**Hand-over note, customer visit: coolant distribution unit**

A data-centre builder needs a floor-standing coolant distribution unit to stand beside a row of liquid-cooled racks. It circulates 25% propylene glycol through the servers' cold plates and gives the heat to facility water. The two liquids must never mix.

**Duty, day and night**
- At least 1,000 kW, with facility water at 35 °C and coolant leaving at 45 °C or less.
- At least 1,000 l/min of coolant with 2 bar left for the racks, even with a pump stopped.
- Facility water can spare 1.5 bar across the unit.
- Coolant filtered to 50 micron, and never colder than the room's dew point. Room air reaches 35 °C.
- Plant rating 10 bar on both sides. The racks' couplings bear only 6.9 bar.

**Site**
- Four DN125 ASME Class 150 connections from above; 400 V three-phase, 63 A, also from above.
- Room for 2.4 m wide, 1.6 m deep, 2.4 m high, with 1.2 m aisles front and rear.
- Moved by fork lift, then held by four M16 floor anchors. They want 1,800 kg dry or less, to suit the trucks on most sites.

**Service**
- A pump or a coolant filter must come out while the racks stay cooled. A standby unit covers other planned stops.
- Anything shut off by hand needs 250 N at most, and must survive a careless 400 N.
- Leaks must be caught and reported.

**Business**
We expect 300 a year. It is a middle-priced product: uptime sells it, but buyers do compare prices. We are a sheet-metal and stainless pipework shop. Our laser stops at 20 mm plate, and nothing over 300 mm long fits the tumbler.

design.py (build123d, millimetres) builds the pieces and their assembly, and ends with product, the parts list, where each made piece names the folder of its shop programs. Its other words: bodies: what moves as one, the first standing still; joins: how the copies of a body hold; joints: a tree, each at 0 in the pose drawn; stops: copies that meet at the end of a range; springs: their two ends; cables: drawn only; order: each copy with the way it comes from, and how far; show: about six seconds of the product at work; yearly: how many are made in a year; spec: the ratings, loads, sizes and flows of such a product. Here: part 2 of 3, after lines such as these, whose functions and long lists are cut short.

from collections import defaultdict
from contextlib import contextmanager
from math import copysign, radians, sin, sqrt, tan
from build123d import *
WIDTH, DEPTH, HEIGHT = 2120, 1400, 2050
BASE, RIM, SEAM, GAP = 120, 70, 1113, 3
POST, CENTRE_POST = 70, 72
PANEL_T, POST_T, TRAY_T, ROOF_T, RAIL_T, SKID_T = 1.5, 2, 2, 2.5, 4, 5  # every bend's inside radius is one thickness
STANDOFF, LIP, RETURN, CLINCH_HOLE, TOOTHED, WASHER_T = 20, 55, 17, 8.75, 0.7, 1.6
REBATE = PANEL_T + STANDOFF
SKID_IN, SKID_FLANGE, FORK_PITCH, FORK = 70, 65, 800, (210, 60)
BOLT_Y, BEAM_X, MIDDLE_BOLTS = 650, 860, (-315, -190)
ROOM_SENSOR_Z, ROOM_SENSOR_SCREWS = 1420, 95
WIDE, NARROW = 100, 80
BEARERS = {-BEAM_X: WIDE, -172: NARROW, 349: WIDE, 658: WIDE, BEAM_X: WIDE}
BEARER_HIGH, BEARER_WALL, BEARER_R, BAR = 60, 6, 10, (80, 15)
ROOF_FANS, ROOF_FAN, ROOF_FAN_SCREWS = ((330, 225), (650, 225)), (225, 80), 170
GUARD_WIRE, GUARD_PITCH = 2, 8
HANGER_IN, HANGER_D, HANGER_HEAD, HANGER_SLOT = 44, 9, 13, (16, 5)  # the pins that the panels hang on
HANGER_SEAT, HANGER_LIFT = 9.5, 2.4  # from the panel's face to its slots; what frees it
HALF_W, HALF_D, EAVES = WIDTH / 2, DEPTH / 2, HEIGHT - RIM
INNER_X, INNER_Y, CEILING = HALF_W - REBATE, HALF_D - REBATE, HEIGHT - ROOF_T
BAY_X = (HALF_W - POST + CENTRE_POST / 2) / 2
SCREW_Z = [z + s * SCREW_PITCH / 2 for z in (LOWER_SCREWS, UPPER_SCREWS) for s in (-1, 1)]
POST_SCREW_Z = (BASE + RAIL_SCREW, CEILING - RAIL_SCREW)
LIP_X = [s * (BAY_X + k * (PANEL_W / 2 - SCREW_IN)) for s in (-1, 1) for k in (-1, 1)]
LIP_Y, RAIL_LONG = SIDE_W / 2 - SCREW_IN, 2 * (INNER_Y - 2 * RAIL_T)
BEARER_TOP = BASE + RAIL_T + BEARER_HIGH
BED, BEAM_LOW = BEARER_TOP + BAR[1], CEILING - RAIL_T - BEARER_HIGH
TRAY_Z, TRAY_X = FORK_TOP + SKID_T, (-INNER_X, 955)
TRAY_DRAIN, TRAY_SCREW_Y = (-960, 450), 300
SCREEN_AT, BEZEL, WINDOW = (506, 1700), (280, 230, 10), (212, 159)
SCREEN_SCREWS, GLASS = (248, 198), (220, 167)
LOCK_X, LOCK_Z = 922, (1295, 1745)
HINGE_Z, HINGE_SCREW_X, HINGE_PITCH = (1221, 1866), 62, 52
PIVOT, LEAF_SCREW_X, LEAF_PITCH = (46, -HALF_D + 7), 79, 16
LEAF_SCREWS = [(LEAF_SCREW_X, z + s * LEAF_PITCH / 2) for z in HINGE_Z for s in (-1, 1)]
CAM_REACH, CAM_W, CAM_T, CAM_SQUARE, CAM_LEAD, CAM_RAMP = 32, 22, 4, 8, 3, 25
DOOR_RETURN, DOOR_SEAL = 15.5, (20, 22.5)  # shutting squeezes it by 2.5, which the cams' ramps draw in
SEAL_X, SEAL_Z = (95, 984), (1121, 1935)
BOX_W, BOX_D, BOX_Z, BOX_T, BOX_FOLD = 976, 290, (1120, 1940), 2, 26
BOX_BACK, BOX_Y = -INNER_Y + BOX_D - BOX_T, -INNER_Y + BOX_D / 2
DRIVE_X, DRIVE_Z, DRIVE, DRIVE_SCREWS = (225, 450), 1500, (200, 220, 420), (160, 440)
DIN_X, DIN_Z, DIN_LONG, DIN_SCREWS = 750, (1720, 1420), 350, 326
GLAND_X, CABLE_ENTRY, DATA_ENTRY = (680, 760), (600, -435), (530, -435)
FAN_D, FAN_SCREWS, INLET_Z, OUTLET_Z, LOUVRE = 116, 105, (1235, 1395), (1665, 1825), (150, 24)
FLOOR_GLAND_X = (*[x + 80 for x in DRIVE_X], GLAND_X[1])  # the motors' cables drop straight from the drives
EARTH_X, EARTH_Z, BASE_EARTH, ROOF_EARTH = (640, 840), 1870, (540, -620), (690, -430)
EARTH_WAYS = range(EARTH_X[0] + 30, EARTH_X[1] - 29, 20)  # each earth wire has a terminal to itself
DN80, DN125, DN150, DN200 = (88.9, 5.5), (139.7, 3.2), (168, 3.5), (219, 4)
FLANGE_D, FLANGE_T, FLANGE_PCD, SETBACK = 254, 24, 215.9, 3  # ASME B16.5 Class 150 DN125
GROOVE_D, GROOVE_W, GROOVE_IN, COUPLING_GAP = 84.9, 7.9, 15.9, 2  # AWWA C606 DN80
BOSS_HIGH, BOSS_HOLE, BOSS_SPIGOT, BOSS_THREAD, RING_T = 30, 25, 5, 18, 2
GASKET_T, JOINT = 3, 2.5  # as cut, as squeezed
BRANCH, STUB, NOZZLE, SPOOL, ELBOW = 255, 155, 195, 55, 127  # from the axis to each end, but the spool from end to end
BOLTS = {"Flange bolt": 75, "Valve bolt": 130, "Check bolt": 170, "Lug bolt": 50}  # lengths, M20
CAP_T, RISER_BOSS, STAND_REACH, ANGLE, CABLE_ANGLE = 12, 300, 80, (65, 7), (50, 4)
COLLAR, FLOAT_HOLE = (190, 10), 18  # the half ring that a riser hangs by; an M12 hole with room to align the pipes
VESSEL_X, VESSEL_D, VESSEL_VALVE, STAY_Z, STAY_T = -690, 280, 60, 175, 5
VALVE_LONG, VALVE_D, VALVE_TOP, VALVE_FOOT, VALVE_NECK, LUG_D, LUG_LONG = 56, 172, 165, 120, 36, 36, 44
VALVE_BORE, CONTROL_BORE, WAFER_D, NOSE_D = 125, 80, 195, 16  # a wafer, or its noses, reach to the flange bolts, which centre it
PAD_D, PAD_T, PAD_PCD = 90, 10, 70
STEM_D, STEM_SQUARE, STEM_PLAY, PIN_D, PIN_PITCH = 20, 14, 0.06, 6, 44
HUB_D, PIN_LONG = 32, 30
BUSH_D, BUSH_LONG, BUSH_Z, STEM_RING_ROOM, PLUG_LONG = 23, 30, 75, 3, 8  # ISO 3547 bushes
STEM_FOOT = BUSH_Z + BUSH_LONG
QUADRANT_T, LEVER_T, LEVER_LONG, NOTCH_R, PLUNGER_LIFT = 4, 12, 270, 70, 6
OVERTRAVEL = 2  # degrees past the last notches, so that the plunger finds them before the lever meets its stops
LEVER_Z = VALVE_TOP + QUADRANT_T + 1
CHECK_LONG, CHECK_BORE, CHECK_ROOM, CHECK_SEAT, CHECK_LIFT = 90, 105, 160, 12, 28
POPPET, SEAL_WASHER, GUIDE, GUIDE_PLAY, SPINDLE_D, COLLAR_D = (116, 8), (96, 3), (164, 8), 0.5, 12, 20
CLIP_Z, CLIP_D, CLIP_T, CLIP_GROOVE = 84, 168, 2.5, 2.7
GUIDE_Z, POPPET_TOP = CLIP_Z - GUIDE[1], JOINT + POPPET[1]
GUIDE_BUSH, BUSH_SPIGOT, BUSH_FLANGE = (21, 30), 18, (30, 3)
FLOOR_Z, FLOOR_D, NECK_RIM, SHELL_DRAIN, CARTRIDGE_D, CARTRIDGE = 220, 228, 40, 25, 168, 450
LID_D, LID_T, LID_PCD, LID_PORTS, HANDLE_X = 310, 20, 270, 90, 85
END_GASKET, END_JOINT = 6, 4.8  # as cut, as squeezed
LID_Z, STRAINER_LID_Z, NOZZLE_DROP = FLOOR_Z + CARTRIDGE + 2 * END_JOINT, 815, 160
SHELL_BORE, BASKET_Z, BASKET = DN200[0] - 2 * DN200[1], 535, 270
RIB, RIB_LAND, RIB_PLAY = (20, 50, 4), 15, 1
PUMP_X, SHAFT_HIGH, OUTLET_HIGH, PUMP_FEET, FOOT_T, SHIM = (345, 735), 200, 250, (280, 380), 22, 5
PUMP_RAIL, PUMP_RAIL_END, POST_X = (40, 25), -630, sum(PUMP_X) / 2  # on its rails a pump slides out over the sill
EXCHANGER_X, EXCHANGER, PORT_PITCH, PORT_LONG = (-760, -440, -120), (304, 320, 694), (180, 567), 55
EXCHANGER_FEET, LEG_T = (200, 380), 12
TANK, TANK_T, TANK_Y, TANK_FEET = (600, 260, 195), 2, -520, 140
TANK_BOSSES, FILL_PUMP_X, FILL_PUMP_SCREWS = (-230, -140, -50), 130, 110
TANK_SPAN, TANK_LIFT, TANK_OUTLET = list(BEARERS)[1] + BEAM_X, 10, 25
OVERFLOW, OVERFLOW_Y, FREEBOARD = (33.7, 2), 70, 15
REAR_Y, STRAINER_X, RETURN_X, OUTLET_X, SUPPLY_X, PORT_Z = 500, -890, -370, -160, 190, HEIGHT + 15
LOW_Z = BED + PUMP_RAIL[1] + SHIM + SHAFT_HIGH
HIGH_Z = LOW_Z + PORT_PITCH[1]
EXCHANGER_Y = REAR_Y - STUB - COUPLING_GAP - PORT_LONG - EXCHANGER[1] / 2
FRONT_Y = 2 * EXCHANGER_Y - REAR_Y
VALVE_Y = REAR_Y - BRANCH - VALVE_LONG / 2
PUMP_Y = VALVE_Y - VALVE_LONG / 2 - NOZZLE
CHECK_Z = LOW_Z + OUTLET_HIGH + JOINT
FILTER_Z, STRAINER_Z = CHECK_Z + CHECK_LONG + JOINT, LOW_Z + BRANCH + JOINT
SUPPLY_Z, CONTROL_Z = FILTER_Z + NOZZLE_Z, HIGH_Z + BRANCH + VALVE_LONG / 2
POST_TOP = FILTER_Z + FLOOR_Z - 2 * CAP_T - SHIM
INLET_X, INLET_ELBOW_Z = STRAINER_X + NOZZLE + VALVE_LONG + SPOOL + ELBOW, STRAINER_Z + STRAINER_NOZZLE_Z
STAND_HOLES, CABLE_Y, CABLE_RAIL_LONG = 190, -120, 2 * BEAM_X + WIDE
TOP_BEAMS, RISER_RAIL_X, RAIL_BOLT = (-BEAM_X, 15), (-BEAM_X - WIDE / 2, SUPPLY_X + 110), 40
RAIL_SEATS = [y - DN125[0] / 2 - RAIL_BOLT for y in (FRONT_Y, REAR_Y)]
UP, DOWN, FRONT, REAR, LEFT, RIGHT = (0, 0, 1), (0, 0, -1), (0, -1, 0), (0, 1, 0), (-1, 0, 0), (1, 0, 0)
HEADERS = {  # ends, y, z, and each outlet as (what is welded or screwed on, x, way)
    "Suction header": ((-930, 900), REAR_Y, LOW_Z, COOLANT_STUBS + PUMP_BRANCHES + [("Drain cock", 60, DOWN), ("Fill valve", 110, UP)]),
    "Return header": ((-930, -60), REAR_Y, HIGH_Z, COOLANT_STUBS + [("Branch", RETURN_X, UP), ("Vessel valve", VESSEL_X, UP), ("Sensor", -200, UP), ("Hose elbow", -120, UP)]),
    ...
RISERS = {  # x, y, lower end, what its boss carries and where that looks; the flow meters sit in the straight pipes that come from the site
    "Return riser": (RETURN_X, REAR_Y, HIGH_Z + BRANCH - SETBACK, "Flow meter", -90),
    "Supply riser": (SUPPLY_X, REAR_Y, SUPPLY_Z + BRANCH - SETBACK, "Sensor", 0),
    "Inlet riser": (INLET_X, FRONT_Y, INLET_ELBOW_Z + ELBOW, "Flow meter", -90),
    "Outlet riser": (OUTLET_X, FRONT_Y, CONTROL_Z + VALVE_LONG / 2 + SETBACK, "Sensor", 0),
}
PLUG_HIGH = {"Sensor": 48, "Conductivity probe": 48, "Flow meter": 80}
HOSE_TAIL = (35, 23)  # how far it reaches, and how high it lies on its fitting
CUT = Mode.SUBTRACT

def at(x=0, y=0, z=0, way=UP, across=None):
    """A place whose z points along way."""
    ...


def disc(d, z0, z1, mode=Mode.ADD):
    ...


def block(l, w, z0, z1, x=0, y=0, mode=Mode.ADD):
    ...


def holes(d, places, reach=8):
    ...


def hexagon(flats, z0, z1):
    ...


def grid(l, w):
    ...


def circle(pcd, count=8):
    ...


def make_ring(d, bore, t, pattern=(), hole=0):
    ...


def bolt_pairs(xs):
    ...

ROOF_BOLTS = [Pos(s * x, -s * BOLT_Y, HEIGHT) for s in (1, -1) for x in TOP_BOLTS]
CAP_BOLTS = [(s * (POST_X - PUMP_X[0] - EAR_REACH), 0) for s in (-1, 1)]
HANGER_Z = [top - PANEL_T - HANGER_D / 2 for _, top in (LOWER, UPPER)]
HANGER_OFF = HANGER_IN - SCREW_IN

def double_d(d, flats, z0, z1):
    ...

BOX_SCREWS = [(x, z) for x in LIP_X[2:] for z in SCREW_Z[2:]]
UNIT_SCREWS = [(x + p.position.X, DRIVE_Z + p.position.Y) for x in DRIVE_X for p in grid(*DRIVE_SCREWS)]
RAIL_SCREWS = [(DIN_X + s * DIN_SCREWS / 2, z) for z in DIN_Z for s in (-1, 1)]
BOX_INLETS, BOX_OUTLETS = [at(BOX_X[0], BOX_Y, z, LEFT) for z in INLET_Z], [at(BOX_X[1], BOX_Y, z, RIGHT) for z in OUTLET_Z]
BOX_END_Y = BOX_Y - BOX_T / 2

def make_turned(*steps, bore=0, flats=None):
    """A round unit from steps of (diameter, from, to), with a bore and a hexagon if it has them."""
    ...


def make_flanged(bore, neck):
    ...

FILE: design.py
def make_coupling_half():
    """Its keys lie in the grooves of both pipes; of its two bolts only a head and a nut are drawn with it"""
    key = COUPLING_GAP / 2 + GROOVE_IN
    with BuildPart() as part:
        Cylinder(61, 2 * (key + GROOVE_W) - 1)
        Box(20, 176, 30)
        with Locations(at(y=74, way=RIGHT), at(y=-74, way=RIGHT)):
            hexagon(18, 10, 20)
        Cylinder(GROOVE_D / 2, 60, mode=CUT)
        Cylinder(DN80[0] / 2 + 0.5, 2 * key, mode=CUT)
        Cylinder(52, 26, mode=CUT)
        split(bisect_by=Plane.YZ)
    return part.part


def make_u_bolt(pipe):
    r = pipe[0] / 2 + 5
    with BuildPart() as part:
        with BuildLine(Plane.XZ) as path:
            Line((-r, -r - 15), (-r, 0))
            ThreePointArc((-r, 0), (0, r), (r, 0))
            Line((r, 0), (r, -r - 15))
        with BuildSketch(Plane((-r, 0, -r - 15))):
            Circle(5)
        sweep(path=path.line)
    return part.part


def make_exchanger():
    """Coolant ports behind, water ports in front; each side's channels are drawn as one room"""
    w, d, h = EXCHANGER
    foot = BED + SHIM - LOW_Z - PORT_PITCH[1] / 2
    with BuildPart() as part:
        with BuildSketch(Plane.XZ):
            RectangleRounded(w, h, 50)
        extrude(amount=d / 2, both=True)
        for turn in (0, 180):
            with Locations(Rot(0, 0, turn)):
                block(w - 40, 8, foot, 8 - h / 2, y=d / 2 - 4)
                block(w - 40, 58, foot, foot + LEG_T, y=d / 2 + 21)
                with Locations([at(-PORT_PITCH[0] / 2, d / 2, s * PORT_PITCH[1] / 2, REAR) for s in (-1, 1)]):
                    end = PORT_LONG - GROOVE_IN
                    add(make_turned((DN80[0], 0, end - GROOVE_W), (GROOVE_D, 0, end), (DN80[0], end, PORT_LONG)))
                    disc(76, 20 - d, PORT_LONG, CUT)
                block(120, d - 40, -PORT_PITCH[1] / 2, PORT_PITCH[1] / 2, x=-70, mode=CUT)
        holes(FLOAT_HOLE, [Pos(0, 0, foot) * p for p in grid(*EXCHANGER_FEET)], LEG_T)
    return part.part


def make_pump():
    """End suction, close coupled: the inlet looks along y, the outlet up."""
    with BuildPart() as part:
        with Locations(at(way=REAR)):
            disc(330, -75, 75)
        fillet(part.edges().filter_by(GeomType.CIRCLE), 35)
        with Locations(at(way=FRONT)):
            for step in ((240, 75, 95), (170, 95, 150), (290, 150, 175), (250, 175, 500), (295, 500, 620)):
                disc(*step)
            with PolarLocations(132, 20):
                block(24, 5, 175, 500)
        block(150, 150, 120, 215, y=-300)
        with Locations(at(0, -190, 165, RIGHT)):
            Torus(20, 6)  # the lifting eye
        block(14, 24, 120, 146, y=-190)
        with Locations((0, 0), (0, -PUMP_FEET[1])):
            block(PUMP_FEET[0] + 50, 70, -SHAFT_HIGH, FOOT_T - SHAFT_HIGH)
            block(150, 50, -SHAFT_HIGH, -100)
        for place, long in ((at(y=NOZZLE, way=REAR), NOZZLE), (at(z=OUTLET_HIGH), OUTLET_HIGH)):
            with Locations(place):
                add(make_flanged(VALVE_BORE, (144, -long, -FLANGE_T)))
                disc(VALVE_BORE, -long, 0, CUT)
        with Locations(at(way=REAR)):
            disc(280, -45, 45, CUT)
            disc(30, -140, 0, CUT)
        holes(FLOAT_HOLE, [Pos(0, -PUMP_FEET[1] / 2, -SHAFT_HIGH) * p for p in grid(*PUMP_FEET)], FOOT_T)
    return part.part


def make_impeller():
    with BuildPart() as part:
        add(make_turned((29.9, -139, -30), (180, -36, -30), (44, -30, 10)))
        with PolarLocations(62, 6), Locations(Rot(0, 0, -50)):  # swept back; it turns clockwise, seen from the motor
            block(64, 5, -30, 40)
    return part.part


def make_cartridge():
    """Pleated mesh on a cage, with flat ends and a bar to lift it by; the mesh is drawn as slots"""
    with BuildPart() as part:
        add(make_ring(CARTRIDGE_D, DN125[0] + 1.7, CARTRIDGE))
        chamfer(part.edges().filter_by(GeomType.CIRCLE).group_by(Edge.radius)[0], 2)
        with PolarLocations(78, 12, 15):
            block(24, 22, 45, CARTRIDGE - 25, mode=CUT)
        with Locations(at(z=CARTRIDGE - 70, way=RIGHT)):
            disc(8, -78, 78)
    return part.part


def make_basket():
    """It hangs by its rim under the inlet and keeps the dirt on its closed bottom; the mesh is drawn as slots"""
    with BuildPart() as part:
        disc(CARTRIDGE_D, -BASKET, 0)
        chamfer(part.edges().sort_by(Axis.Z)[0], 20)
        disc(SHELL_BORE - 6, 0, 4)
        disc(CARTRIDGE_D - 8, 22 - BASKET, 4, CUT)
        with PolarLocations(80, 12):
            block(24, 24, 40 - BASKET, -25, mode=CUT)
        with Locations((0, 0, 4)):
            add(make_handle(CARTRIDGE_D + 12, 6))
    return part.part


def make_handle(span=110, d=10, high=50):
    with BuildPart() as part:
        with BuildLine(Plane.YZ) as path:
            FilletPolyline((-span / 2, 0), (-span / 2, high), (span / 2, high), (span / 2, 0), radius=20)
        with BuildSketch(Plane((0, -span / 2, 0))):
            Circle(d / 2)
        sweep(path=path.line)
    return part.part


def make_circlip():
    with BuildPart() as part:
        add(make_ring(CLIP_D, CLIP_D - 12, CLIP_T))
        block(20, 20, 0, CLIP_T, x=GUIDE[0] / 2, mode=CUT)
    return part.part


def make_o_ring(bore, cord):
    with BuildPart() as part:
        Torus((bore + cord) / 2, cord / 2)
    return part.part


def make_actuator():
    with BuildPart() as part:
        block(130, 190, 30, 150, y=25)
        fillet(part.edges().filter_by(Axis.Z), 20)
        disc(PAD_D, 0, 30)
        disc(36, 0, 150, CUT)
        holes(8, circle(PAD_PCD, 4), 16)
    return part.part


def make_actuator_shaft():
    with BuildPart() as part:
        disc(35.9, LEVER_Z - VALVE_TOP, 150)
        block(60, 12, 150, 160)
        block(STEM_SQUARE + 0.05, STEM_SQUARE + 0.05, 0, 20, mode=CUT)
    return part.part


def make_fill_pump():
    with BuildPart() as part:
        block(80, FILL_PUMP_SCREWS + 24, 0, 4)
        block(70, 40, 4, 30)
        with Locations(at(z=50, way=RIGHT)):
            add(make_turned((62, -30, 70), (76, -80, -30)))
        holes(6.6, [(0, s * FILL_PUMP_SCREWS / 2) for s in (-1, 1)])
    return part.part


def make_room_sensor():
    with BuildPart() as part:
        block(36, ROOM_SENSOR_SCREWS + 20, 0, 26)
        holes(4, [(0, s * ROOM_SENSOR_SCREWS / 2) for s in (-1, 1)])
    return part.part


def make_hinge_leaf():
    """The post's half, with the pin; the pin's axis is z."""
    lip = -INNER_Y - POST_T - PIVOT[1]
    with BuildPart() as part:
        block(42, 3, -16, 16, x=21.5, y=lip - 1.5)
        block(4, lip, -12, 12, x=2.5, y=lip / 2)
        add(make_turned((9.4, -12, 12), (4.9, -24, 24)))
        holes(5.5, [at(LEAF_SCREW_X - PIVOT[0], lip, s * LEAF_PITCH / 2, FRONT) for s in (-1, 1)])
    return part.part


def make_hinge_wing():
    face = -HALF_D + PANEL_T - PIVOT[1]
    with BuildPart() as part:
        block(16, 5, -33, 33, x=HINGE_SCREW_X - PIVOT[0], y=face + 2.5)
        for s in (-1, 1):
            disc(9, s * 12.1, s * 24)
            block(12, 4, s * 12.1, s * 22, x=6, y=-2.5)
        disc(5, -24, 24, CUT)
        holes(4, [at(HINGE_SCREW_X - PIVOT[0], face, s * HINGE_PITCH / 2, FRONT) for s in (-1, 1)])
    return part.part

CAM_Z = REBATE + BOX_T


def make_lock_housing():
    with BuildPart() as part:
        disc(28, -4, 0)
        chamfer(part.edges().sort_by(Axis.Z)[0], 1.5)
        add(double_d(22, 20, 0, CAM_Z - 0.5))
        holes(14, [(0, 0)], CAM_Z)
        disc(18, -4, 0, CUT)
    return part.part


def make_lock_insert():
    with BuildPart() as part:
        add(make_turned((17.8, -4, 0), (13.9, 0, CAM_Z)))
        block(CAM_SQUARE, CAM_SQUARE, CAM_Z, CAM_Z + CAM_T - 0.3)
        block(2, 12, -4, -1, mode=CUT)
        holes(6, [(0, 0, CAM_Z + CAM_T)], 14)
    return part.part


def make_door_seal():
    """Lower where it meets the lock post's lip. Its hollow is left out"""
    l, w = SEAL_X[1] - SEAL_X[0], SEAL_Z[1] - SEAL_Z[0]
    with BuildPart() as part:
        block(l, w, 0, DOOR_SEAL[1])
        block(l - 2 * DOOR_SEAL[0], w - 2 * DOOR_SEAL[0], 0, DOOR_SEAL[1], mode=CUT)
        block(2 * (SEAL_X[1] - HALF_W + POST + LIP), w, DOOR_SEAL[1] - POST_T, DOOR_SEAL[1], x=l / 2, mode=CUT)
    return part.part

def make_hanger():
    neck = REBATE - POST_T - HANGER_SEAT - 2
    return make_turned((6, 0.2 - POST_T, 0), (HANGER_D, 0, neck), (HANGER_HEAD, neck, neck + 4))


def make_screen():
    with BuildPart() as part:
        block(*GLASS, 0, PANEL_T)
        block(SCREEN_SCREWS[0] + 16, SCREEN_SCREWS[1] + 16, PANEL_T, PANEL_T + 2)
        block(230, 180, PANEL_T, 45)
        holes(4.5, grid(*SCREEN_SCREWS))
    return part.part


def make_drive():
    w, d, h = DRIVE
    with BuildPart() as part:
        block(w, h, 0, d)
        chamfer(part.edges().group_by(Axis.Z)[-1], 8)
        block(w, DRIVE_SCREWS[1] + 20, 0, 3)
        block(80, 120, d, d + 6, y=100)
        holes(6.6, grid(*DRIVE_SCREWS))
    return part.part


def make_din_rail():  # EN 60715, 35 x 7.5
    with BuildPart() as part:
        block(DIN_LONG, 27, 0, 7.5)
        block(DIN_LONG, 35, 6.5, 7.5)
        block(DIN_LONG, 25, 1, 7.5, mode=CUT)
        holes(6.6, [(s * DIN_SCREWS / 2, 0) for s in (-1, 1)])
    return part.part


def make_din_unit(w, h, d):
    with BuildPart() as part:
        block(w, h, 4, d - 20)
        block(w, 45, d - 20, d)
        block(w, 32, 4, 7.5, mode=CUT)
        block(w, 35, 6.5, 7.5, mode=CUT)
    return part.part


def make_fan(side=120, deep=38, screws=FAN_SCREWS):
    with BuildPart() as part:
        block(side, side, 0, deep)
        disc(side - 4, 0, deep, CUT)
        disc(0.4 * side, 0, deep)
        with PolarLocations(side / 3, 4, 45):
            block(0.35 * side, 5, deep - 4, deep)
        holes(4.3, grid(screws, screws), deep)
    return part.part


def make_finger_guard():
    """Rings on four spokes that end in eyes; its wires are drawn square"""
    eyes = grid(ROOF_FAN_SCREWS, ROOF_FAN_SCREWS)
    with BuildPart() as part:
        with BuildSketch():
            for r in range(ROOF_FAN[0] // 2, GUARD_PITCH, -GUARD_PITCH):
                Circle(r)
                Circle(r - GUARD_WIRE, mode=CUT)
            for turn in (-45, 45):
                Rectangle(ROOF_FAN_SCREWS * sqrt(2), GUARD_WIRE, rotation=turn)
            with Locations(eyes):
                Circle(5)
        extrude(amount=GUARD_WIRE)
        holes(5.5, eyes)
    return part.part


def make_louvre():
    """Its sloping slats and its mat are drawn as slots"""
    side, deep = LOUVRE
    with BuildPart() as part:
        block(side, side, 0, deep)
        block(side - 8, side - 8, 2, deep - 3, mode=CUT)
        disc(FAN_D, 0, 2, CUT)
        for y in range(-66, 67, 11):
            block(side - 14 if abs(y) < 40 else FAN_SCREWS - 17, 7, deep - 3, deep, y=y, mode=CUT)
        holes(5.5, grid(FAN_SCREWS, FAN_SCREWS))
        holes(11, [Pos(0, 0, deep) * p for p in grid(FAN_SCREWS, FAN_SCREWS)])
    return part.part


def make_conduit():
    high = CEILING - BOX_Z[1]
    with BuildPart() as part:
        add(make_turned((32, -12, 0), (38, 0, high), bore=26))
        disc(32, high - 14, high, CUT)
    return part.part


def make_earth_bar():
    with BuildPart() as part:
        block(EARTH_X[1] - EARTH_X[0] + 20, 16, 0, 3, x=sum(EARTH_X) / 2)
        block(EARTH_WAYS[-1] - EARTH_WAYS[0] + 20, 16, 3, 14, x=sum(EARTH_X) / 2)
        with Locations([(x, 0) for x in EARTH_WAYS]):
            disc(9, 14, 18)
        holes(6.6, [(x, 0) for x in EARTH_X])
    return part.part


DIN_UNITS = {  # rail, x, width, height, depth
    "Main breaker": (0, 645, 81, 90, 78), "Drive breaker 1": (0, 720, 54, 90, 78), "Drive breaker 2": (0, 785, 54, 90, 78),
    "Control breaker": (0, 850, 36, 90, 78), "Terminals": (1, 637, 80, 100, 55), "Controller": (1, 757, 150, 100, 80), "Power supply": (1, 870, 60, 125, 125),
}

# ---- Assembly: every copy is put in its place in the order of work. Spools and valves hang on a hoist until bolted

places, joins, steps = defaultdict(list), [], [[]]
bodies, joints, stops, springs = {"frame": []}, [], [], []


def new_copy(piece, place):
    places[piece].append(place)
    return f"{piece}-{len(places[piece])}"


def put(piece, spots, way=UP, travel=60, into=None, by=None, then=()):
    """Copies that come in along way, by the moves of then if it bends, and are joined to what they go into."""
    names = []
    for spot in spots if isinstance(spots, list) else [spots]:
        names.append(new_copy(piece, spot))
        steps[-1].append({"put": names[-1:], **route((spot * Pos(way)).position - spot.position, travel, then)})
    joins.extend([copy, other, by] for copy in names for other in ([into] if isinstance(into, str) else into or []))
    return names if isinstance(spots, list) else names[0]


def put_locked(fastener, spots, travel=60):
    """On toothed washers, which lock them and bite through the paint to earth what they hold."""
    return put("Toothed washer", spots, travel=travel) + put(fastener, [p * Pos(0, 0, TOOTHED) for p in spots], travel=travel)


def route(way, travel, then):
    way = Vector([round(v, 4) for v in way])
    return {"path": [way * travel, *then]} if then else {"from": way, "travel": travel}


def put_unit(fixed, moving, spot, way=UP, travel=60, inner=Pos()):
    """The two halves of a bought unit that moves."""
    names = [put(fixed, spot, way, travel), new_copy(moving, spot * inner)]
    steps[-1][-1]["put"].append(names[1])
    return names


@contextmanager
def aside(group, way=UP, travel=2200, then=()):
    steps.append([])
    yield
    built = steps.pop()
    steps[-1] += [{"group": group, "steps": built}, {"put": ["@" + group], **route(way, travel, then)}]


def joint(label, kind, copies, place, on="frame", **more):
    bodies[label] = copies
    joints.append({"name": label, "type": kind, "on": on, "moves": label, "at": place.position, "axis": place.z_axis.direction, **more})


FLIP = Rot(180, 0, 0)
fittings, sensors, tails = [], [], defaultdict(list)


def bolt_flanges(middle, between, bolt, turn=0):
    """Eight bolts from the side that middle looks to, and their nuts; into lugs, eight from each side."""
    for piece, side in ((bolt, middle), (bolt if bolt == "Lug bolt" else "Flange nut", middle * FLIP * Rot(0, 0, turn))):
        for p in circle(FLANGE_PCD):
            put(piece, side * Pos(0, 0, between / 2 + FLANGE_T) * p, travel=BOLTS.get(piece, 27) + 1, then=[side.x_axis.direction * copysign(90, p.position.X)])


def weld_boss(pipe, place, kind="Boss"):
    put(kind, place, into=pipe, by="weld")
    return place * Pos(0, 0, BOSS_HIGH)


def screw_in_fittings():
    """Once a spool is welded, its bosses get what they carry."""
    while fittings:
        fitting, seat = fittings.pop(0)
        put("Vessel ring" if fitting in ("Vessel valve", "Expansion vessel") else "Sealing ring", seat, travel=10)
        place = seat * Pos(0, 0, RING_T)
        put(fitting, place, travel=260 if fitting in ("Level switch", "Dip tube", "Expansion vessel") else 75)
        tails[fitting].append((place * Pos(HOSE_TAIL[0], 0, HOSE_TAIL[1])).position)
        if fitting in PLUG_HIGH:
            sensors.append(place * Pos(0, 0, PLUG_HIGH[fitting]))


def weld_riser(label, below):
    x, y, z, fitting, turn = RISERS[label]
    axis = Pos(x, y) * Rot(0, 0, turn)
    riser = put(label, axis * Pos(0, 0, z), into=below, by="weld")
    put("Riser collar", Pos(x, y, BEAM_LOW), FRONT, into=riser, by="weld")
    put("Flange", Pos(x, y, PORT_Z), into=riser, by="weld")
    fittings.append((fitting, weld_boss(riser, axis * at(DN125[0] / 2, 0, PORT_Z - SETBACK - RISER_BOSS, RIGHT))))
    return riser


def hang_vessel():
    """It stands on its service valve, and a stay from the riser steadies it."""
    seat = Pos(VESSEL_X, REAR_Y, HIGH_Z + DN150[0] / 2 + BOSS_HIGH + RING_T + VESSEL_VALVE)
    stay = put("Vessel stay", seat * Pos(0, 0, STAY_Z), LEFT, into="Return riser-1", by="weld")
    put("Stay trim", seat * Pos(0, 0, STAY_Z), into=stay, by="press")
    fittings.append(("Expansion vessel", seat))


def weld_header(label, way, riser=None):
    (x0, x1), y, z, outlets = HEADERS[label]
    with aside(label.lower(), way, 900):
        header = put(label, Pos(0, y, z))
        for outlet, x, out in outlets:
            place = at(x, y, z, out)
            if outlet not in ("Stub", "Branch"):
                seat = weld_boss(header, place * Pos(0, 0, DN150[0] / 2), "Vessel boss" if outlet == "Vessel valve" else "Boss")
                fittings.append((outlet, seat * Rot(0, 0, {"Relief valve": 90, "Bypass valve": 180}.get(outlet, 0))))
                continue
            branch = put(outlet, place, into=header, by="weld")
            if outlet == "Branch" and riser and out == UP:
                weld_riser(riser, branch)
            elif outlet == "Branch":
                put("Flange", place * Pos(0, 0, BRANCH), into=branch, by="weld")
        put("Header cap", [at(x0, y, z, LEFT), at(x1, y, z, RIGHT)], into=header, by="weld")
        if riser == "Return riser":
            hang_vessel()
        screw_in_fittings()


def ribs(place, radius, way):
    """Three guide ribs whose lands lie at that radius, and whose metal lies that way from it."""
    return [place * Rot(0, 0, turn) * Pos(radius, 0) * Plane((0, way * RIB[2] / 2), x_dir=(way, 0, 0), z_dir=(0, -way, 0)).location for turn in (60, 180, 300)]


def build_housing(label, place, ear=None):
    """A filter's, whose floor has an ear at that angle, or the strainer's."""
    kind, lid_z, drain = ("Strainer", STRAINER_LID_Z, FRONT) if ear is None else ("Filter", LID_Z, LEFT)
    with aside(label):
        neck = put("Neck", place * Pos(0, 0, SETBACK))
        put("Flange", place * FLIP, into=neck, by="weld")
        floor = put(kind + " floor", place * Pos(0, 0, FLOOR_Z - CAP_T) * Rot(0, 0, ear or 0), into=neck, by="weld")
        if ear:
            put("Neck rim", place * Pos(0, 0, FLOOR_Z), into=floor, by="weld")
            put("Guide rib", ribs(place * Pos(0, 0, FLOOR_Z) * Rot(0, 0, 60), CARTRIDGE_D / 2 + RIB_PLAY, 1), REAR, into=floor, by="weld")
        shell = head = put("Shell" if ear else "Strainer shell", place, into=floor, by="weld")
        if not ear:
            head = put("Strainer head", place, into=put("Basket seat", place * Pos(0, 0, BASKET_Z - CAP_T), into=shell, by="weld"), by="weld")
        side = place * at(z=lid_z - NOZZLE_DROP, way=RIGHT, across=UP)
        nozzle = put("Nozzle", side, into=head, by="weld")
        put("Lid ring", place * Pos(0, 0, lid_z - JOINT - LID_T), into=head, by="weld")
        put("Flange", side * Pos(0, 0, NOZZLE), into=nozzle, by="weld")
        fittings.append(("Drain cock", weld_boss(shell, place * at(z=FLOOR_Z + SHELL_DRAIN, way=drain) * Pos(0, 0, DN200[0] / 2))))


def put_lid(label, place, guided=False):
    top = place * Pos(0, 0, LID_T)
    put("Lid gasket", place * Pos(0, 0, -(JOINT + GASKET_T) / 2))
    with aside(label + " lid", travel=100):
        lid = put("Lid", place)
        put("Lid handle", [top * Pos(s * HANDLE_X, 0) for s in (-1, 1)], into=lid, by="weld")
        if guided:
            put("Guide rib", ribs(place * FLIP, DN125[0] / 2 + 0.2, -1), REAR, into=lid, by="weld")
            put("End gasket", place * Pos(0, 0, -(END_JOINT + END_GASKET) / 2), DOWN)
    put("Lid bolt", [top * p for p in circle(LID_PCD)])
    fittings.extend([("Air vent", top * Pos(0, LID_PORTS / 2)), ("Sensor", top * Pos(0, -LID_PORTS / 2))])
    screw_in_fittings()


def put_gasket(middle):
    put("Gasket", middle * Pos(0, 0, -GASKET_T / 2))


def build_valve(label, place, way, driven=False):
    """It shuts clockwise."""
    stem, turned = place * at(way=REAR, across=LEFT), place * Rot(0, 0 if driven else 90, 0)
    along = stem * Rot(0, 0, 0 if driven else 90)
    with aside(label, way, 200):
        kind = "Control" if driven else "Valve"
        body = put(kind + " body", place)
        put("Stem bush", [stem * FLIP * Pos(0, 0, BUSH_Z), stem * Pos(0, 0, BUSH_Z)], travel=95, into=body, by="press")
        put("Stem ring", stem * Pos(0, 0, STEM_FOOT + STEM_RING_ROOM / 2), travel=65)
        put("Stem bush", stem * Pos(0, 0, STEM_FOOT + STEM_RING_ROOM), into=body, by="press")
        put("Stem plug", stem * FLIP * Pos(0, 0, VALVE_FOOT - PLUG_LONG), into=body, by="press")
        put("Control liner" if driven else "Liner", place, into=body, by="press")
        turning = [put(kind + " disc", turned, UP if driven else LEFT, 140), put("Stem", along, travel=300)]
        turning += put("Disc pin", [turned * Pos(0, s * PIN_PITCH / 2, HUB_D / 2 - PIN_LONG) for s in (-1, 1)], travel=32, into=turning[0], by="press")
        pad = stem * Pos(0, 0, VALVE_TOP)
        if driven:
            held = put_unit("Actuator", "Actuator shaft", pad)
            put("Pad screw", [pad * p * Pos(0, 0, -PAD_T) * FLIP for p in circle(PAD_PCD, 4)], travel=30)
            return joint(label, "hinge", turning + held[1:], stem, range=[0, 90], holds_by=held)  # the actuator's worm holds it, between its own stops
        quadrant = put("Quadrant", pad)
        heads = put("Pad screw", [pad * p * Pos(0, 0, QUADRANT_T) for p in circle(PAD_PCD, 4)[1::2]])
        put("Pad nut", [pad * p * Pos(0, 0, -PAD_T) * FLIP for p in circle(PAD_PCD, 4)[1::2]], travel=20)
        lever, top = put("Lever", along * Pos(0, 0, LEVER_Z)), along * Pos(0, 0, LEVER_Z + LEVER_T)
        turning += [lever, put("Lever washer", top), *put_locked("Lever screw", [top * Pos(0, 0, WASHER_T)])]
        sleeve, pin = put_unit("Plunger sleeve", "Plunger", top * Pos(NOTCH_R, 0))
    ends = [-90 - OVERTRAVEL, OVERTRAVEL]
    joint(label, "hinge", turning + [sleeve], stem, range=ends, after={label + " catch": PLUNGER_LIFT}, holds_by=[pin, quadrant])
    joint(label + " catch", "slide", [pin], top * Pos(NOTCH_R, 0), label, range=[0, PLUNGER_LIFT], holds_by="hand")  # its own spring returns it
    stops.extend({"joint": label, "at": end, "between": [lever, head]} for end, head in zip(reversed(ends), heads))


def build_check(label, place):
    seat, rest = place * Pos(0, 0, CHECK_SEAT), place * Pos(0, 0, GUIDE_Z)
    with aside(label):
        body = put("Check body", place)
        with aside(label + " poppet", travel=100):
            spindle, poppet = put("Spindle", seat), put("Poppet", seat * Pos(0, 0, JOINT), DOWN)
            seal, washer = put("Poppet seal", seat * Pos(0, 0, (JOINT - GASKET_T) / 2), DOWN), put("Seal washer", seat * FLIP)
            screw = put("Poppet screw", seat * FLIP * Pos(0, 0, SEAL_WASHER[1]))
        spring = put("Spring", seat * Pos(0, 0, POPPET_TOP), travel=80)
        bush = put("Guide bush", rest)
        put("Guide", rest)
        put("Circlip", place * Pos(0, 0, CLIP_Z), into=body, by="snap")
    joint(label, "slide", [poppet, spindle, seal, washer, screw], seat, range=[0, CHECK_LIFT], holds_by="load")
    stops.extend([{"joint": label, "at": 0, "between": [seal, body]}, {"joint": label, "at": CHECK_LIFT, "between": [spindle, bush]}])
    springs.append({"copy": spring, "from": [label, (seat * Pos(0, 0, POPPET_TOP)).position], "to": ["frame", (rest * Pos(0, 0, -BUSH_FLANGE[1])).position]})


HALF_TURNS = [Rot(0, 0, 0), Rot(0, 0, 180)]
END_RAILS = [turn * Pos(INNER_X, 0) * Rot(0, 0, 90) for turn in HALF_TURNS]
lips = [turn * at(x, -INNER_Y, 0, FRONT) for turn in HALF_TURNS for x in LIP_X] + [turn * at(INNER_X, s * LIP_Y, 0, RIGHT) for turn in HALF_TURNS for s in (-1, 1)]
base_earth, roof_earth = Pos(*BASE_EARTH, BASE + RAIL_T), at(*ROOF_EARTH, CEILING, DOWN)
tray_screws = [at(TRAY_X[0], s * TRAY_SCREW_Y, POST_SCREW_Z[0], LEFT) for s in (-1, 1)]


def clinch_rails(z, rails, ends):
    """A nut behind each screw of the posts' lips."""
    for lip, rail in zip(lips, [rail for rail in rails for _ in LIP_X] + [end for end in ends for _ in range(2)]):
        put("Clinch nut", Pos(0, 0, z) * lip * Pos(0, 0, -RAIL_T) * FLIP, travel=8, into=rail, by="press")


# The welded base, the tray, and the two beds
with aside("base"):
    crosses = put("Cross member", [Pos(s * FORK_PITCH / 2, 0) for s in (-1, 1)])
    skids = put("Skid", [turn * Pos(0, SKID_IN - HALF_D) for turn in HALF_TURNS], FRONT, 100, crosses, "weld")
    sills = [put(sill, turn * Pos(0, -INNER_Y, BASE), into=skid, by="weld") for sill, turn, skid in zip(("Front sill", "Rear sill"), HALF_TURNS, skids)]
    ends = put("End rail", [Pos(0, 0, BASE + RAIL_T) * p for p in END_RAILS], travel=120, into=sills, by="weld")
    clinch_rails(POST_SCREW_Z[0], sills, ends)
    put("Clinch nut", [p * Pos(0, 0, -RAIL_T) * FLIP for p in tray_screws], travel=8, into=ends[1], by="press")
    put("Weld stud", base_earth, into=sills[0], by="weld")
put_locked("Stud nut", [base_earth * Pos(0, 0, 1)])
with aside("tray", LEFT, WIDTH):
    tray = put("Tray", Pos(0, 0, TRAY_Z))
    put("Tray end", at(TRAY_X[1], 0, TRAY_Z, RIGHT), into=tray, by="weld")
    put("Tray front", at(TRAY_X[0], 0, TRAY_Z, LEFT, FRONT), into=tray, by="weld")
    fittings.append(("Hose elbow", weld_boss(tray, at(*TRAY_DRAIN, TRAY_Z, DOWN, LEFT))))  # for a hose to the site's drain; its spigot stands proud, so that a leak wets the rope first
    screw_in_fittings()
put_locked("Screw", [p * Pos(0, 0, TRAY_T) for p in tray_screws])
for bar, xs, middle, pitch in (("Exchanger bar", list(BEARERS)[:2], EXCHANGER_Y, EXCHANGER_FEET[1]), ("Pump bar", list(BEARERS)[2:], PUMP_Y - PUMP_FEET[1] / 2, PUMP_FEET[1])):
    with aside(bar.lower() + "s"):
        bearers = [put("Bearer" if BEARERS[x] == WIDE else "Narrow bearer", Pos(x, 0, BASE + RAIL_T)) for x in xs]
        bars = put(bar, [Pos(0, middle + s * pitch / 2, BEARER_TOP) for s in (-1, 1)], into=bearers, by="weld")
        if bar == "Pump bar":
            post = put("Filter post", Pos(POST_X, PUMP_Y, BED), into=bars[1], by="weld")
            put("Post cap", Pos(POST_X, PUMP_Y, POST_TOP), into=post, by="weld")
            put("Pump rail", [Pos(x + s * PUMP_FEET[0] / 2, 0, BED) for x in PUMP_X for s in (-1, 1)], into=bars, by="weld")

base_bolts = [Pos(x, s * BOLT_Y, BASE) for x in bolt_pairs(BEARERS) for s in (-1, 1)]
put("Frame bolt", [p * FLIP for p in base_bolts], travel=35)
put("Frame nut", [p * Pos(0, 0, RAIL_T + BEARER_WALL) for p in base_bolts], travel=22)

# Exchangers, pumps and pipe stands
exchanger_feet = [Pos(x, EXCHANGER_Y, BED) * p for x in EXCHANGER_X for p in grid(*EXCHANGER_FEET)]
pump_feet = [Pos(x, PUMP_Y - PUMP_FEET[1] / 2, BED + PUMP_RAIL[1]) * p for x in PUMP_X for p in grid(*PUMP_FEET)]
filter_feet = [Pos(POST_X + x, PUMP_Y, POST_TOP + CAP_T) for x, _ in CAP_BOLTS]
put("Shim", exchanger_feet + pump_feet + filter_feet)
put("Exchanger", [Pos(x, EXCHANGER_Y, (LOW_Z + HIGH_Z) / 2) for x in EXCHANGER_X], travel=900)
for p in exchanger_feet:
    put("Frame bolt", p * Pos(0, 0, SHIM + LEG_T), travel=35, then=[(0, copysign(80, p.position.Y - EXCHANGER_Y), 0)])

for k, x in enumerate(PUMP_X, 1):
    pump, impeller = put_unit("Pump", "Impeller", Pos(x, PUMP_Y, LOW_Z), FRONT, 900, inner=at(way=REAR))
    joint(f"pump {k}", "hinge", [impeller], at(x, PUMP_Y, LOW_Z, REAR))
put("Foot bolt", [p * Pos(0, 0, SHIM + FOOT_T) for p in pump_feet], travel=42)
bearer_x = list(BEARERS)
stands = [Pos(bearer_x[k], y, BEARER_TOP) * HALF_TURNS[k > 1] for k, y in ((0, FRONT_Y), (1, FRONT_Y), (0, REAR_Y), (3, REAR_Y))]
put("Stand", stands, travel=300)
put_locked("Bracket bolt", [p * Pos(0, s * STAND_HOLES / 2, SKID_T) for p in stands for s in (-1, 1)])

# The headers are coupled to the exchangers
couplings = [at(x, y, z, out) * Pos(0, 0, STUB + COUPLING_GAP / 2) for _, y, z, outlets in HEADERS.values() for outlet, x, out in outlets if outlet == "Stub"]
put("Coupling seal", couplings, DOWN)
for k, x in enumerate(PUMP_X, 1):
    build_valve(f"suction valve {k}", at(x, VALVE_Y, LOW_Z, REAR, LEFT), REAR)
weld_header("Suction header", REAR)
for x in PUMP_X:
    bolt_flanges(at(x, VALVE_Y, LOW_Z, REAR), VALVE_LONG, "Lug bolt")
weld_header("Return header", REAR, "Return riser")
weld_header("Inlet header", FRONT)
weld_header("Outlet header", FRONT)
for k, place in enumerate(couplings, 1):
    for turn in HALF_TURNS:
        put("Coupling half", place * turn, RIGHT, 50, f"Stub-{k}", "clamp", [place.z_axis.direction * 25, (0, 0, (LOW_Z + HIGH_Z) / 2 - place.position.Z)])  # it grips the exchanger's port as well
saddles = [p * Pos(STAND_REACH, 0, LOW_Z - BEARER_TOP) * Rot(0, 0, 90) for p in stands]
put("Header clamp", saddles[0], travel=25, then=[(45, 0, 0), (0, 0, 180)])
put("Header clamp", saddles[1:], travel=200)
put("Clamp nut", [p * Pos(s * (DN150[0] / 2 + 5), 0, -DN150[0] / 2 - SKID_T) * FLIP for p in saddles for s in (-1, 1)], travel=25)

# Each pump's check valve, filter and outlet valve
for k, x in enumerate(PUMP_X, 1):
    put_gasket(Pos(x, PUMP_Y, CHECK_Z - JOINT / 2))
    build_check(f"check valve {k}", Pos(x, PUMP_Y, CHECK_Z))
    put_gasket(Pos(x, PUMP_Y, FILTER_Z - JOINT / 2))
    housing = at(x, PUMP_Y, FILTER_Z, UP, REAR)
    build_housing(f"filter {k}", housing, copysign(90, x - POST_X))
    put("Frame bolt", filter_feet[k - 1] * Pos(0, 0, SHIM + CAP_T), travel=35, then=[(0, -200, 0)])
    put("End gasket", housing * Pos(0, 0, FLOOR_Z + (END_JOINT - END_GASKET) / 2), travel=CARTRIDGE + 20)
    put("Filter cartridge", housing * Pos(0, 0, FLOOR_Z + END_JOINT), travel=CARTRIDGE + 20)
    put_lid(f"filter {k}", housing * Pos(0, 0, LID_Z), guided=True)
    bolt_flanges(at(x, PUMP_Y, CHECK_Z + CHECK_LONG / 2, UP, REAR), CHECK_LONG + 2 * JOINT, "Check bolt")
    build_valve(f"supply valve {k}", at(x, VALVE_Y, SUPPLY_Z, REAR, LEFT), REAR)
weld_header("Supply header", REAR, "Supply riser")
for x in PUMP_X:
    bolt_flanges(at(x, VALVE_Y, SUPPLY_Z, REAR), VALVE_LONG, "Lug bolt")

# The strainer lies between the inlet valve and the control valve, which shut it off
strainer, strainer_foot = Pos(STRAINER_X, FRONT_Y, STRAINER_Z), at(STRAINER_X, FRONT_Y, STRAINER_Z - JOINT / 2)
inlet = at(STRAINER_X + NOZZLE + VALVE_LONG / 2, FRONT_Y, INLET_ELBOW_Z, RIGHT, UP)
put_gasket(strainer_foot)
build_housing("strainer", strainer)
put("Strainer basket", strainer * Pos(0, 0, BASKET_Z), travel=STRAINER_LID_Z - BASKET_Z + BASKET + 10, into="Basket seat-1", by="rests")
put_lid("strainer", strainer * Pos(0, 0, STRAINER_LID_Z))
bolt_flanges(strainer_foot, JOINT, "Flange bolt")
build_valve("inlet valve", inlet, RIGHT)
with aside("inlet pipe", RIGHT, 100):
    spool = put("Spool", inlet * Pos(0, 0, VALVE_LONG / 2 + SETBACK))
    put("Flange", inlet * Pos(0, 0, VALVE_LONG / 2) * FLIP, into=spool, by="weld")
    weld_riser("Inlet riser", put("Elbow", Pos(INLET_X - ELBOW, FRONT_Y, INLET_ELBOW_Z), RIGHT, into=spool, by="weld"))
bolt_flanges(inlet, VALVE_LONG, "Lug bolt", 90)
control = at(OUTLET_X, FRONT_Y, CONTROL_Z, UP, LEFT)
build_valve("control valve", control, UP, driven=True)
with aside("outlet pipe"):
    put("Flange", control * Pos(0, 0, VALVE_LONG / 2) * FLIP, into=weld_riser("Outlet riser", None), by="weld")
bolt_flanges(control, VALVE_LONG, "Valve bolt")
screw_in_fittings()

tank = Pos(TANK_SPAN / 2 - BEAM_X, TANK_Y, BEARER_TOP)
tank_top = tank * Pos(0, 0, TANK_LIFT + TANK[2] + TANK_T)
pump_studs = [tank_top * Pos(FILL_PUMP_X, s * FILL_PUMP_SCREWS / 2) for s in (-1, 1)]
with aside("tank", UP, 60, [(0, -400, 0)]):
    trough = put("Tank trough", tank * Pos(0, 0, TANK_LIFT))
    put("Overflow pipe", tank * Pos(0, OVERFLOW_Y), into=trough, by="weld")
    ends = put("Tank end", [tank * turn for turn in HALF_TURNS], RIGHT, into=trough, by="weld")
    lid = put("Tank lid", tank_top * Pos(0, 0, -TANK_T), into=[trough, *ends], by="weld")
    for fitting, x in zip(("Filler cap", "Level switch", "Dip tube"), TANK_BOSSES):
        fittings.append((fitting, weld_boss(lid, tank_top * Pos(x, 0))))
    for fitting, end, turn in zip(("Hose elbow", "Drain cock"), ends, HALF_TURNS):
        fittings.append((fitting, weld_boss(end, tank * turn * at(TANK[0] / 2 + TANK_T, 0, TANK_OUTLET, RIGHT, UP))))
    put("Weld stud", pump_studs, into=lid, by="weld")
    screw_in_fittings()
put_locked("Bracket bolt", [tank * p * Pos(0, 0, TANK_T) for p in grid(TANK_SPAN, TANK_FEET)])
put("Fill pump", tank_top * Pos(FILL_PUMP_X, 0, 1))
put("Stud nut", [p * Pos(0, 0, 5) for p in pump_studs], travel=14)

# The risers hang by their collars on two rails, and are clamped to them
riser_rails = [Pos(0, y - DN125[0] / 2, BEAM_LOW) * FLIP for y in (FRONT_Y, REAR_Y)]
collars = [at(x, y, BEAM_LOW - 0.6 * ANGLE[0], REAR) for x, y, *_ in RISERS.values()]
put("Riser rail", riser_rails, REAR, 100)
put("Riser clamp", collars, travel=220)
put("Clamp nut", [p * Pos(s * (DN125[0] / 2 + 5), 0, -DN125[0] / 2 - ANGLE[1]) * FLIP for p in collars for s in (-1, 1)], travel=20)

# Posts, each with its pins and standoffs
front, side = at(y=-HALF_D, way=REAR, across=LEFT), at(HALF_W, way=LEFT, across=FRONT)
faces = [turn * Pos(x, 0) * front for turn in HALF_TURNS for x in (-BAY_X, BAY_X)] + [turn * side for turn in HALF_TURNS]
corners = (("Lock post", 1, -1, 0), ("Corner post", 1, 1, 90), ("Corner post", -1, 1, 180), ("Sensor post", -1, -1, 270))
posts = [(piece, Pos(a * HALF_W, b * HALF_D) * Rot(0, 0, turn), (a, b, 0)) for piece, a, b, turn in corners]
posts += [(piece, turn * Pos(0, -HALF_D), way) for piece, turn, way in zip(("Hinge post", "Centre post"), HALF_TURNS, (FRONT, REAR))]
standoffs = [Pos(0, 0, z) * lip for lip in lips for z in SCREW_Z if not (lip in lips[2:4] and z > SEAM)]
inward = [s * HANGER_OFF for s in (-1, 1, 1, -1) * 2 + (1, -1) * 2]
hangers = [Pos(0, 0, z) * lip * Pos(off, 0, POST_T) for lip, off in zip(lips, inward) for z in HANGER_Z if not (lip in lips[2:4] and z > SEAM)]
for k, (piece, place, way) in enumerate(posts, 1):
    with aside(f"post {k}", way, 100):
        post = put(piece, place)
        for fastener, spots, side, by in (("Hanger", hangers, UP, "weld"), ("Standoff", standoffs, DOWN, "press")):
            put(fastener, [p for p in spots if (p.position - place.position - (0, 0, p.position.Z)).length < 2.2 * POST], side, 25, post, by)
room_sensor = at(POST / 2 - HALF_W, POST_T - HALF_D, ROOM_SENSOR_Z, REAR)
put("Dew point sensor", room_sensor, travel=30, then=[(0, 0, 700)])
put("Door screw", [room_sensor * Pos(0, s * ROOM_SENSOR_SCREWS / 2, -POST_T) * FLIP for s in (-1, 1)])
put_locked("Screw", [Pos(0, 0, POST_SCREW_Z[0]) * lip * Pos(0, 0, POST_T) for lip in lips])


def on_back(x, z, out=0):
    return at(x, BOX_BACK - out, z, FRONT)


# The electrical box is fitted out on the bench and lowered in behind the posts
box_top, box_floor = [at(BAY_X, BOX_END_Y, z, DOWN) for z in (BOX_Z[1], BOX_Z[0] + BOX_FOLD)]
glands = [Pos(x, BOX_Y, BOX_Z[1]) for x in GLAND_X] + [at(x, BOX_Y, BOX_Z[0] + BOX_FOLD - BOX_T, DOWN) for x in FLOOR_GLAND_X]
conduits = [Pos(*p, BOX_Z[1]) for p in (CABLE_ENTRY, DATA_ENTRY)]
box_fans = [seat * Pos(0, 0, -BOX_T) * FLIP for seat in BOX_INLETS]
with aside("electrical box", travel=1000):
    box = put("Box", Pos())
    put("Clinch nut", [at(x, BOX_T - INNER_Y, z, REAR) for x, z in BOX_SCREWS] + [on_back(x, z, -BOX_T) * FLIP for x, z in UNIT_SCREWS + RAIL_SCREWS], into=box, by="press")
    put("Hinge nut", [at(x, BOX_T - INNER_Y, z, REAR) for x, z in LEAF_SCREWS], into=box, by="press")
    put("Earth stud", [on_back(x, EARTH_Z, -BOX_T) for x in EARTH_X], DOWN, into=box, by="press")
    put("Box top", box_top, DOWN, into=box, by="weld")
    put("Box floor", box_floor, into=box, by="weld")
    put("Fan", box_fans, travel=120, then=[(0, -300, 0)])  # they blow filtered air in, so that the box stands under pressure
    put("Filter louvre", BOX_INLETS + BOX_OUTLETS)
    put("Fan screw", [seat * p * Pos(0, 0, 2) for seat in BOX_INLETS + BOX_OUTLETS for p in grid(FAN_SCREWS, FAN_SCREWS)])
    put("Gland", glands)
    put("Conduit", conduits)
    put("Gland nut", [p * Pos(0, 0, -BOX_T) * FLIP for p in glands + conduits], travel=40)
    put("Drive", [on_back(x, DRIVE_Z) for x in DRIVE_X], travel=320)
    put_locked("Screw", [on_back(x, z, 3) for x, z in UNIT_SCREWS])
    for k, z in enumerate(DIN_Z):
        with aside(f"rail {k + 1}", FRONT, 320):
            rail = put("DIN rail", on_back(DIN_X, z))
            for unit, (row, x, *_) in sorted(DIN_UNITS.items(), key=lambda item: item[1]):
                if row == k:
                    put(unit.rstrip(" 12"), on_back(x, z), RIGHT, DIN_LONG, rail, "clamp")
    put_locked("Screw", [on_back(x, z, 1) for x, z in RAIL_SCREWS])
    put("Earth bar", on_back(0, EARTH_Z))  # on masked, bare metal
    put_locked("Stud nut", [on_back(x, EARTH_Z, 3) for x in EARTH_X])
put_locked("Screw", [at(x, -INNER_Y - POST_T, z, FRONT) for x, z in BOX_SCREWS])

# Top frame and roof
with aside("top frame", travel=200):
    rails = put("Top rail", [turn * Pos(0, -INNER_Y, CEILING) * Rot(0, 180, 0) for turn in HALF_TURNS])
    ends = put("End rail", [Pos(0, 0, CEILING - RAIL_T) * p * Rot(0, 180, 0) for p in END_RAILS], travel=120, into=rails, by="weld")
    clinch_rails(POST_SCREW_Z[1], rails, ends)
    beams = put("Bearer", [Pos(s * BEAM_X, 0, CEILING - RAIL_T) * Rot(0, 180, 0) for s in (-1, 1)], travel=120, into=rails, by="weld")
    middle_beam = put("Narrow bearer", Pos(TOP_BEAMS[1], 0, CEILING - RAIL_T) * Rot(0, 180, 0), travel=120, into=rails, by="weld")
    for p in ROOF_BOLTS:
        in_beam = abs(p.position.X) > BAY_X
        holder = beams[p.position.X > 0] if in_beam else rails[p.position.Y > 0]
        put("Weld nut", p * Pos(0, 0, -ROOF_T - RAIL_T - in_beam * BEARER_WALL) * FLIP, travel=120, into=holder, by="weld")
    for x, beam in zip(TOP_BEAMS, (beams[0], middle_beam)):  # for the riser rails' bolts
        put("Weld nut", [Pos(x, y, BEAM_LOW + BEARER_WALL) for y in RAIL_SEATS], travel=120, into=beam, by="weld")
put_locked("Screw", [Pos(0, 0, POST_SCREW_Z[1]) * lip * Pos(0, 0, POST_T) for lip in lips])
put("Frame bolt", [rail * Pos(x, RAIL_BOLT, ANGLE[1]) for rail in riser_rails for x in TOP_BEAMS], travel=100)
cable_rail = Pos(0, CABLE_Y + CABLE_ANGLE[0] / 2, BEAM_LOW) * FLIP
put("Cable rail", cable_rail, travel=100, then=[(WIDTH, 0, 0)])
put_locked("Bracket bolt", [cable_rail * Pos(s * BEAM_X, CABLE_ANGLE[0] / 2, CABLE_ANGLE[1]) for s in (-1, 1)], travel=100)
roof_fans = [at(*p, CEILING, DOWN) for p in ROOF_FANS]
with aside("roof", travel=120):
    roof = put("Roof", Pos())
    put("Earth stud", roof_earth * Pos(0, 0, -ROOF_T), DOWN, into=roof, by="press")
    put_locked("Stud nut", [roof_earth])
    put("Roof fan", roof_fans, travel=120)
    put("Fan screw", [Pos(*fan, HEIGHT) * p for fan in ROOF_FANS for p in grid(ROOF_FAN_SCREWS, ROOF_FAN_SCREWS)])
    for guard in [fan * Pos(0, 0, ROOF_FAN[1]) for fan in roof_fans]:  # the filters are changed under them while they run
        put("Finger guard", guard)
        put("Fan screw", [guard * p * Pos(0, 0, GUARD_WIRE) for p in grid(ROOF_FAN_SCREWS, ROOF_FAN_SCREWS)])
put("Roof bolt", ROOF_BOLTS)
put("Gland", [Pos(*p, HEIGHT) for p in (CABLE_ENTRY, DATA_ENTRY)])

# The door: hinges on the post, then the leaf with its screen and locks
door_at = faces[1]
hinges = [put_unit("Hinge leaf", "Hinge wing", Pos(*PIVOT, z), FRONT) for z in HINGE_Z]
put("Small screw", [at(x, -INNER_Y - POST_T - 3, z, FRONT) for x, z in LEAF_SCREWS])
screen, locks = at(SCREEN_AT[0], -HALF_D, SCREEN_AT[1], REAR), [at(LOCK_X, -HALF_D, z, REAR) for z in LOCK_Z]
door_earth = at(150, PANEL_T - HALF_D, 1870, REAR)

with aside("door", LEFT, 21, [(0, -150, 0)]):
    door = [put("Door", door_at), put("Weld stud", door_earth, into="Door-1", by="weld"), *put_locked("Stud nut", [door_earth * Pos(0, 0, 1)])]
    door += [put("Door seal", at(sum(SEAL_X) / 2, PANEL_T - HALF_D, sum(SEAL_Z) / 2, REAR), into="Door-1", by="glue"), put("Bezel", screen * FLIP), put("Screen", screen)]
    door += put("Door screw", [screen * p * Pos(0, 0, PANEL_T + 2) for p in grid(*SCREEN_SCREWS)])
    for k, lock in enumerate(locks, 1):
        housing, insert = put_unit("Lock housing", "Lock insert", lock, DOWN)
        door += [housing, put("Lock nut", lock * Pos(0, 0, PANEL_T))]
        cam = [put("Cam", lock * Pos(0, 0, CAM_Z)), put("Cam washer", lock * Pos(0, 0, CAM_Z + CAM_T))]
        cam += put_locked("Screw", [lock * Pos(0, 0, CAM_Z + CAM_T + WASHER_T)])
        joint(f"lock {k}", "hinge", [insert, *cam], lock * (FLIP if k == 1 else Pos()), "door", range=[0, 90], holds_by=[housing, insert])

steps[-1][-1]["turn"] = {"at": (HALF_W - POST - LIP, CAM_Z - HALF_D, SEAM), "axis": UP, "angle": 2}
door += put("Door screw", [at(HINGE_SCREW_X, -HALF_D, z + s * HINGE_PITCH / 2, FRONT) for z in HINGE_Z for s in (-1, 1)])
joint("door", "hinge", door + [wing for _, wing in hinges], at(*PIVOT, SEAM, DOWN), range=[0, 110], after={"lock 1": 90, "lock 2": 90}, holds_by="hand")
joints.insert(0, joints.pop())  # the door carries the locks, so it stands before them

# Each panel is hung on its two pins, then screwed on
for panel, hung in (("Upper panel", faces[:1] + faces[2:4]), ("Lower panel", faces[:2]), ("Lower rear panel", faces[2:4]), ("Upper side panel", faces[4:]), ("Lower side panel", faces[4:])):
    for face in hung:
        put(panel, face, REAR, HANGER_LIFT, then=[face.z_axis.direction * -60])
put_locked("Screw", [p * Pos(0, 0, REBATE) for p in standoffs])


# ---- Wiring and hoses. They are tied to the pipes and rails; ties, lugs and hose clips are left out

cables = []


def cable(d, colour, *points, end="frame"):
    """A run through the points, with its corners eased."""
    points = [Vector(p) for p in points]
    through = []
    for a, b in zip(points, points[1:]):
        way, ease = (b - a).normalized(), min(6 * d, (b - a).length / 3)
        through += [["frame", a + way * ease * (a is not points[0]), way], ["frame", b - way * ease * (b is not points[-1]), way]]
    for stop in through[-3:]:
        stop[0] = end
    cables.append({"d": d, "finish": colour + " plastic", "through": through})


def hose(d, colour, radius, *points):
    """A run whose corners are arcs of that radius, so that it doesn't kink."""
    points = [Vector(p) for p in points]
    ways = [(b - a).normalized() for a, b in zip(points, points[1:])]
    through = [["frame", points[0], ways[0]]]
    for corner, before, after in zip(points[1:], ways, ways[1:]):
        ease = radius * tan(radians(before.get_angle(after) / 2))
        through += [["frame", corner - before * ease, before], ["frame", corner + after * ease, after]]
    cables.append({"d": d, "finish": colour + " plastic", "through": through + [["frame", points[-1], ways[-1]]]})
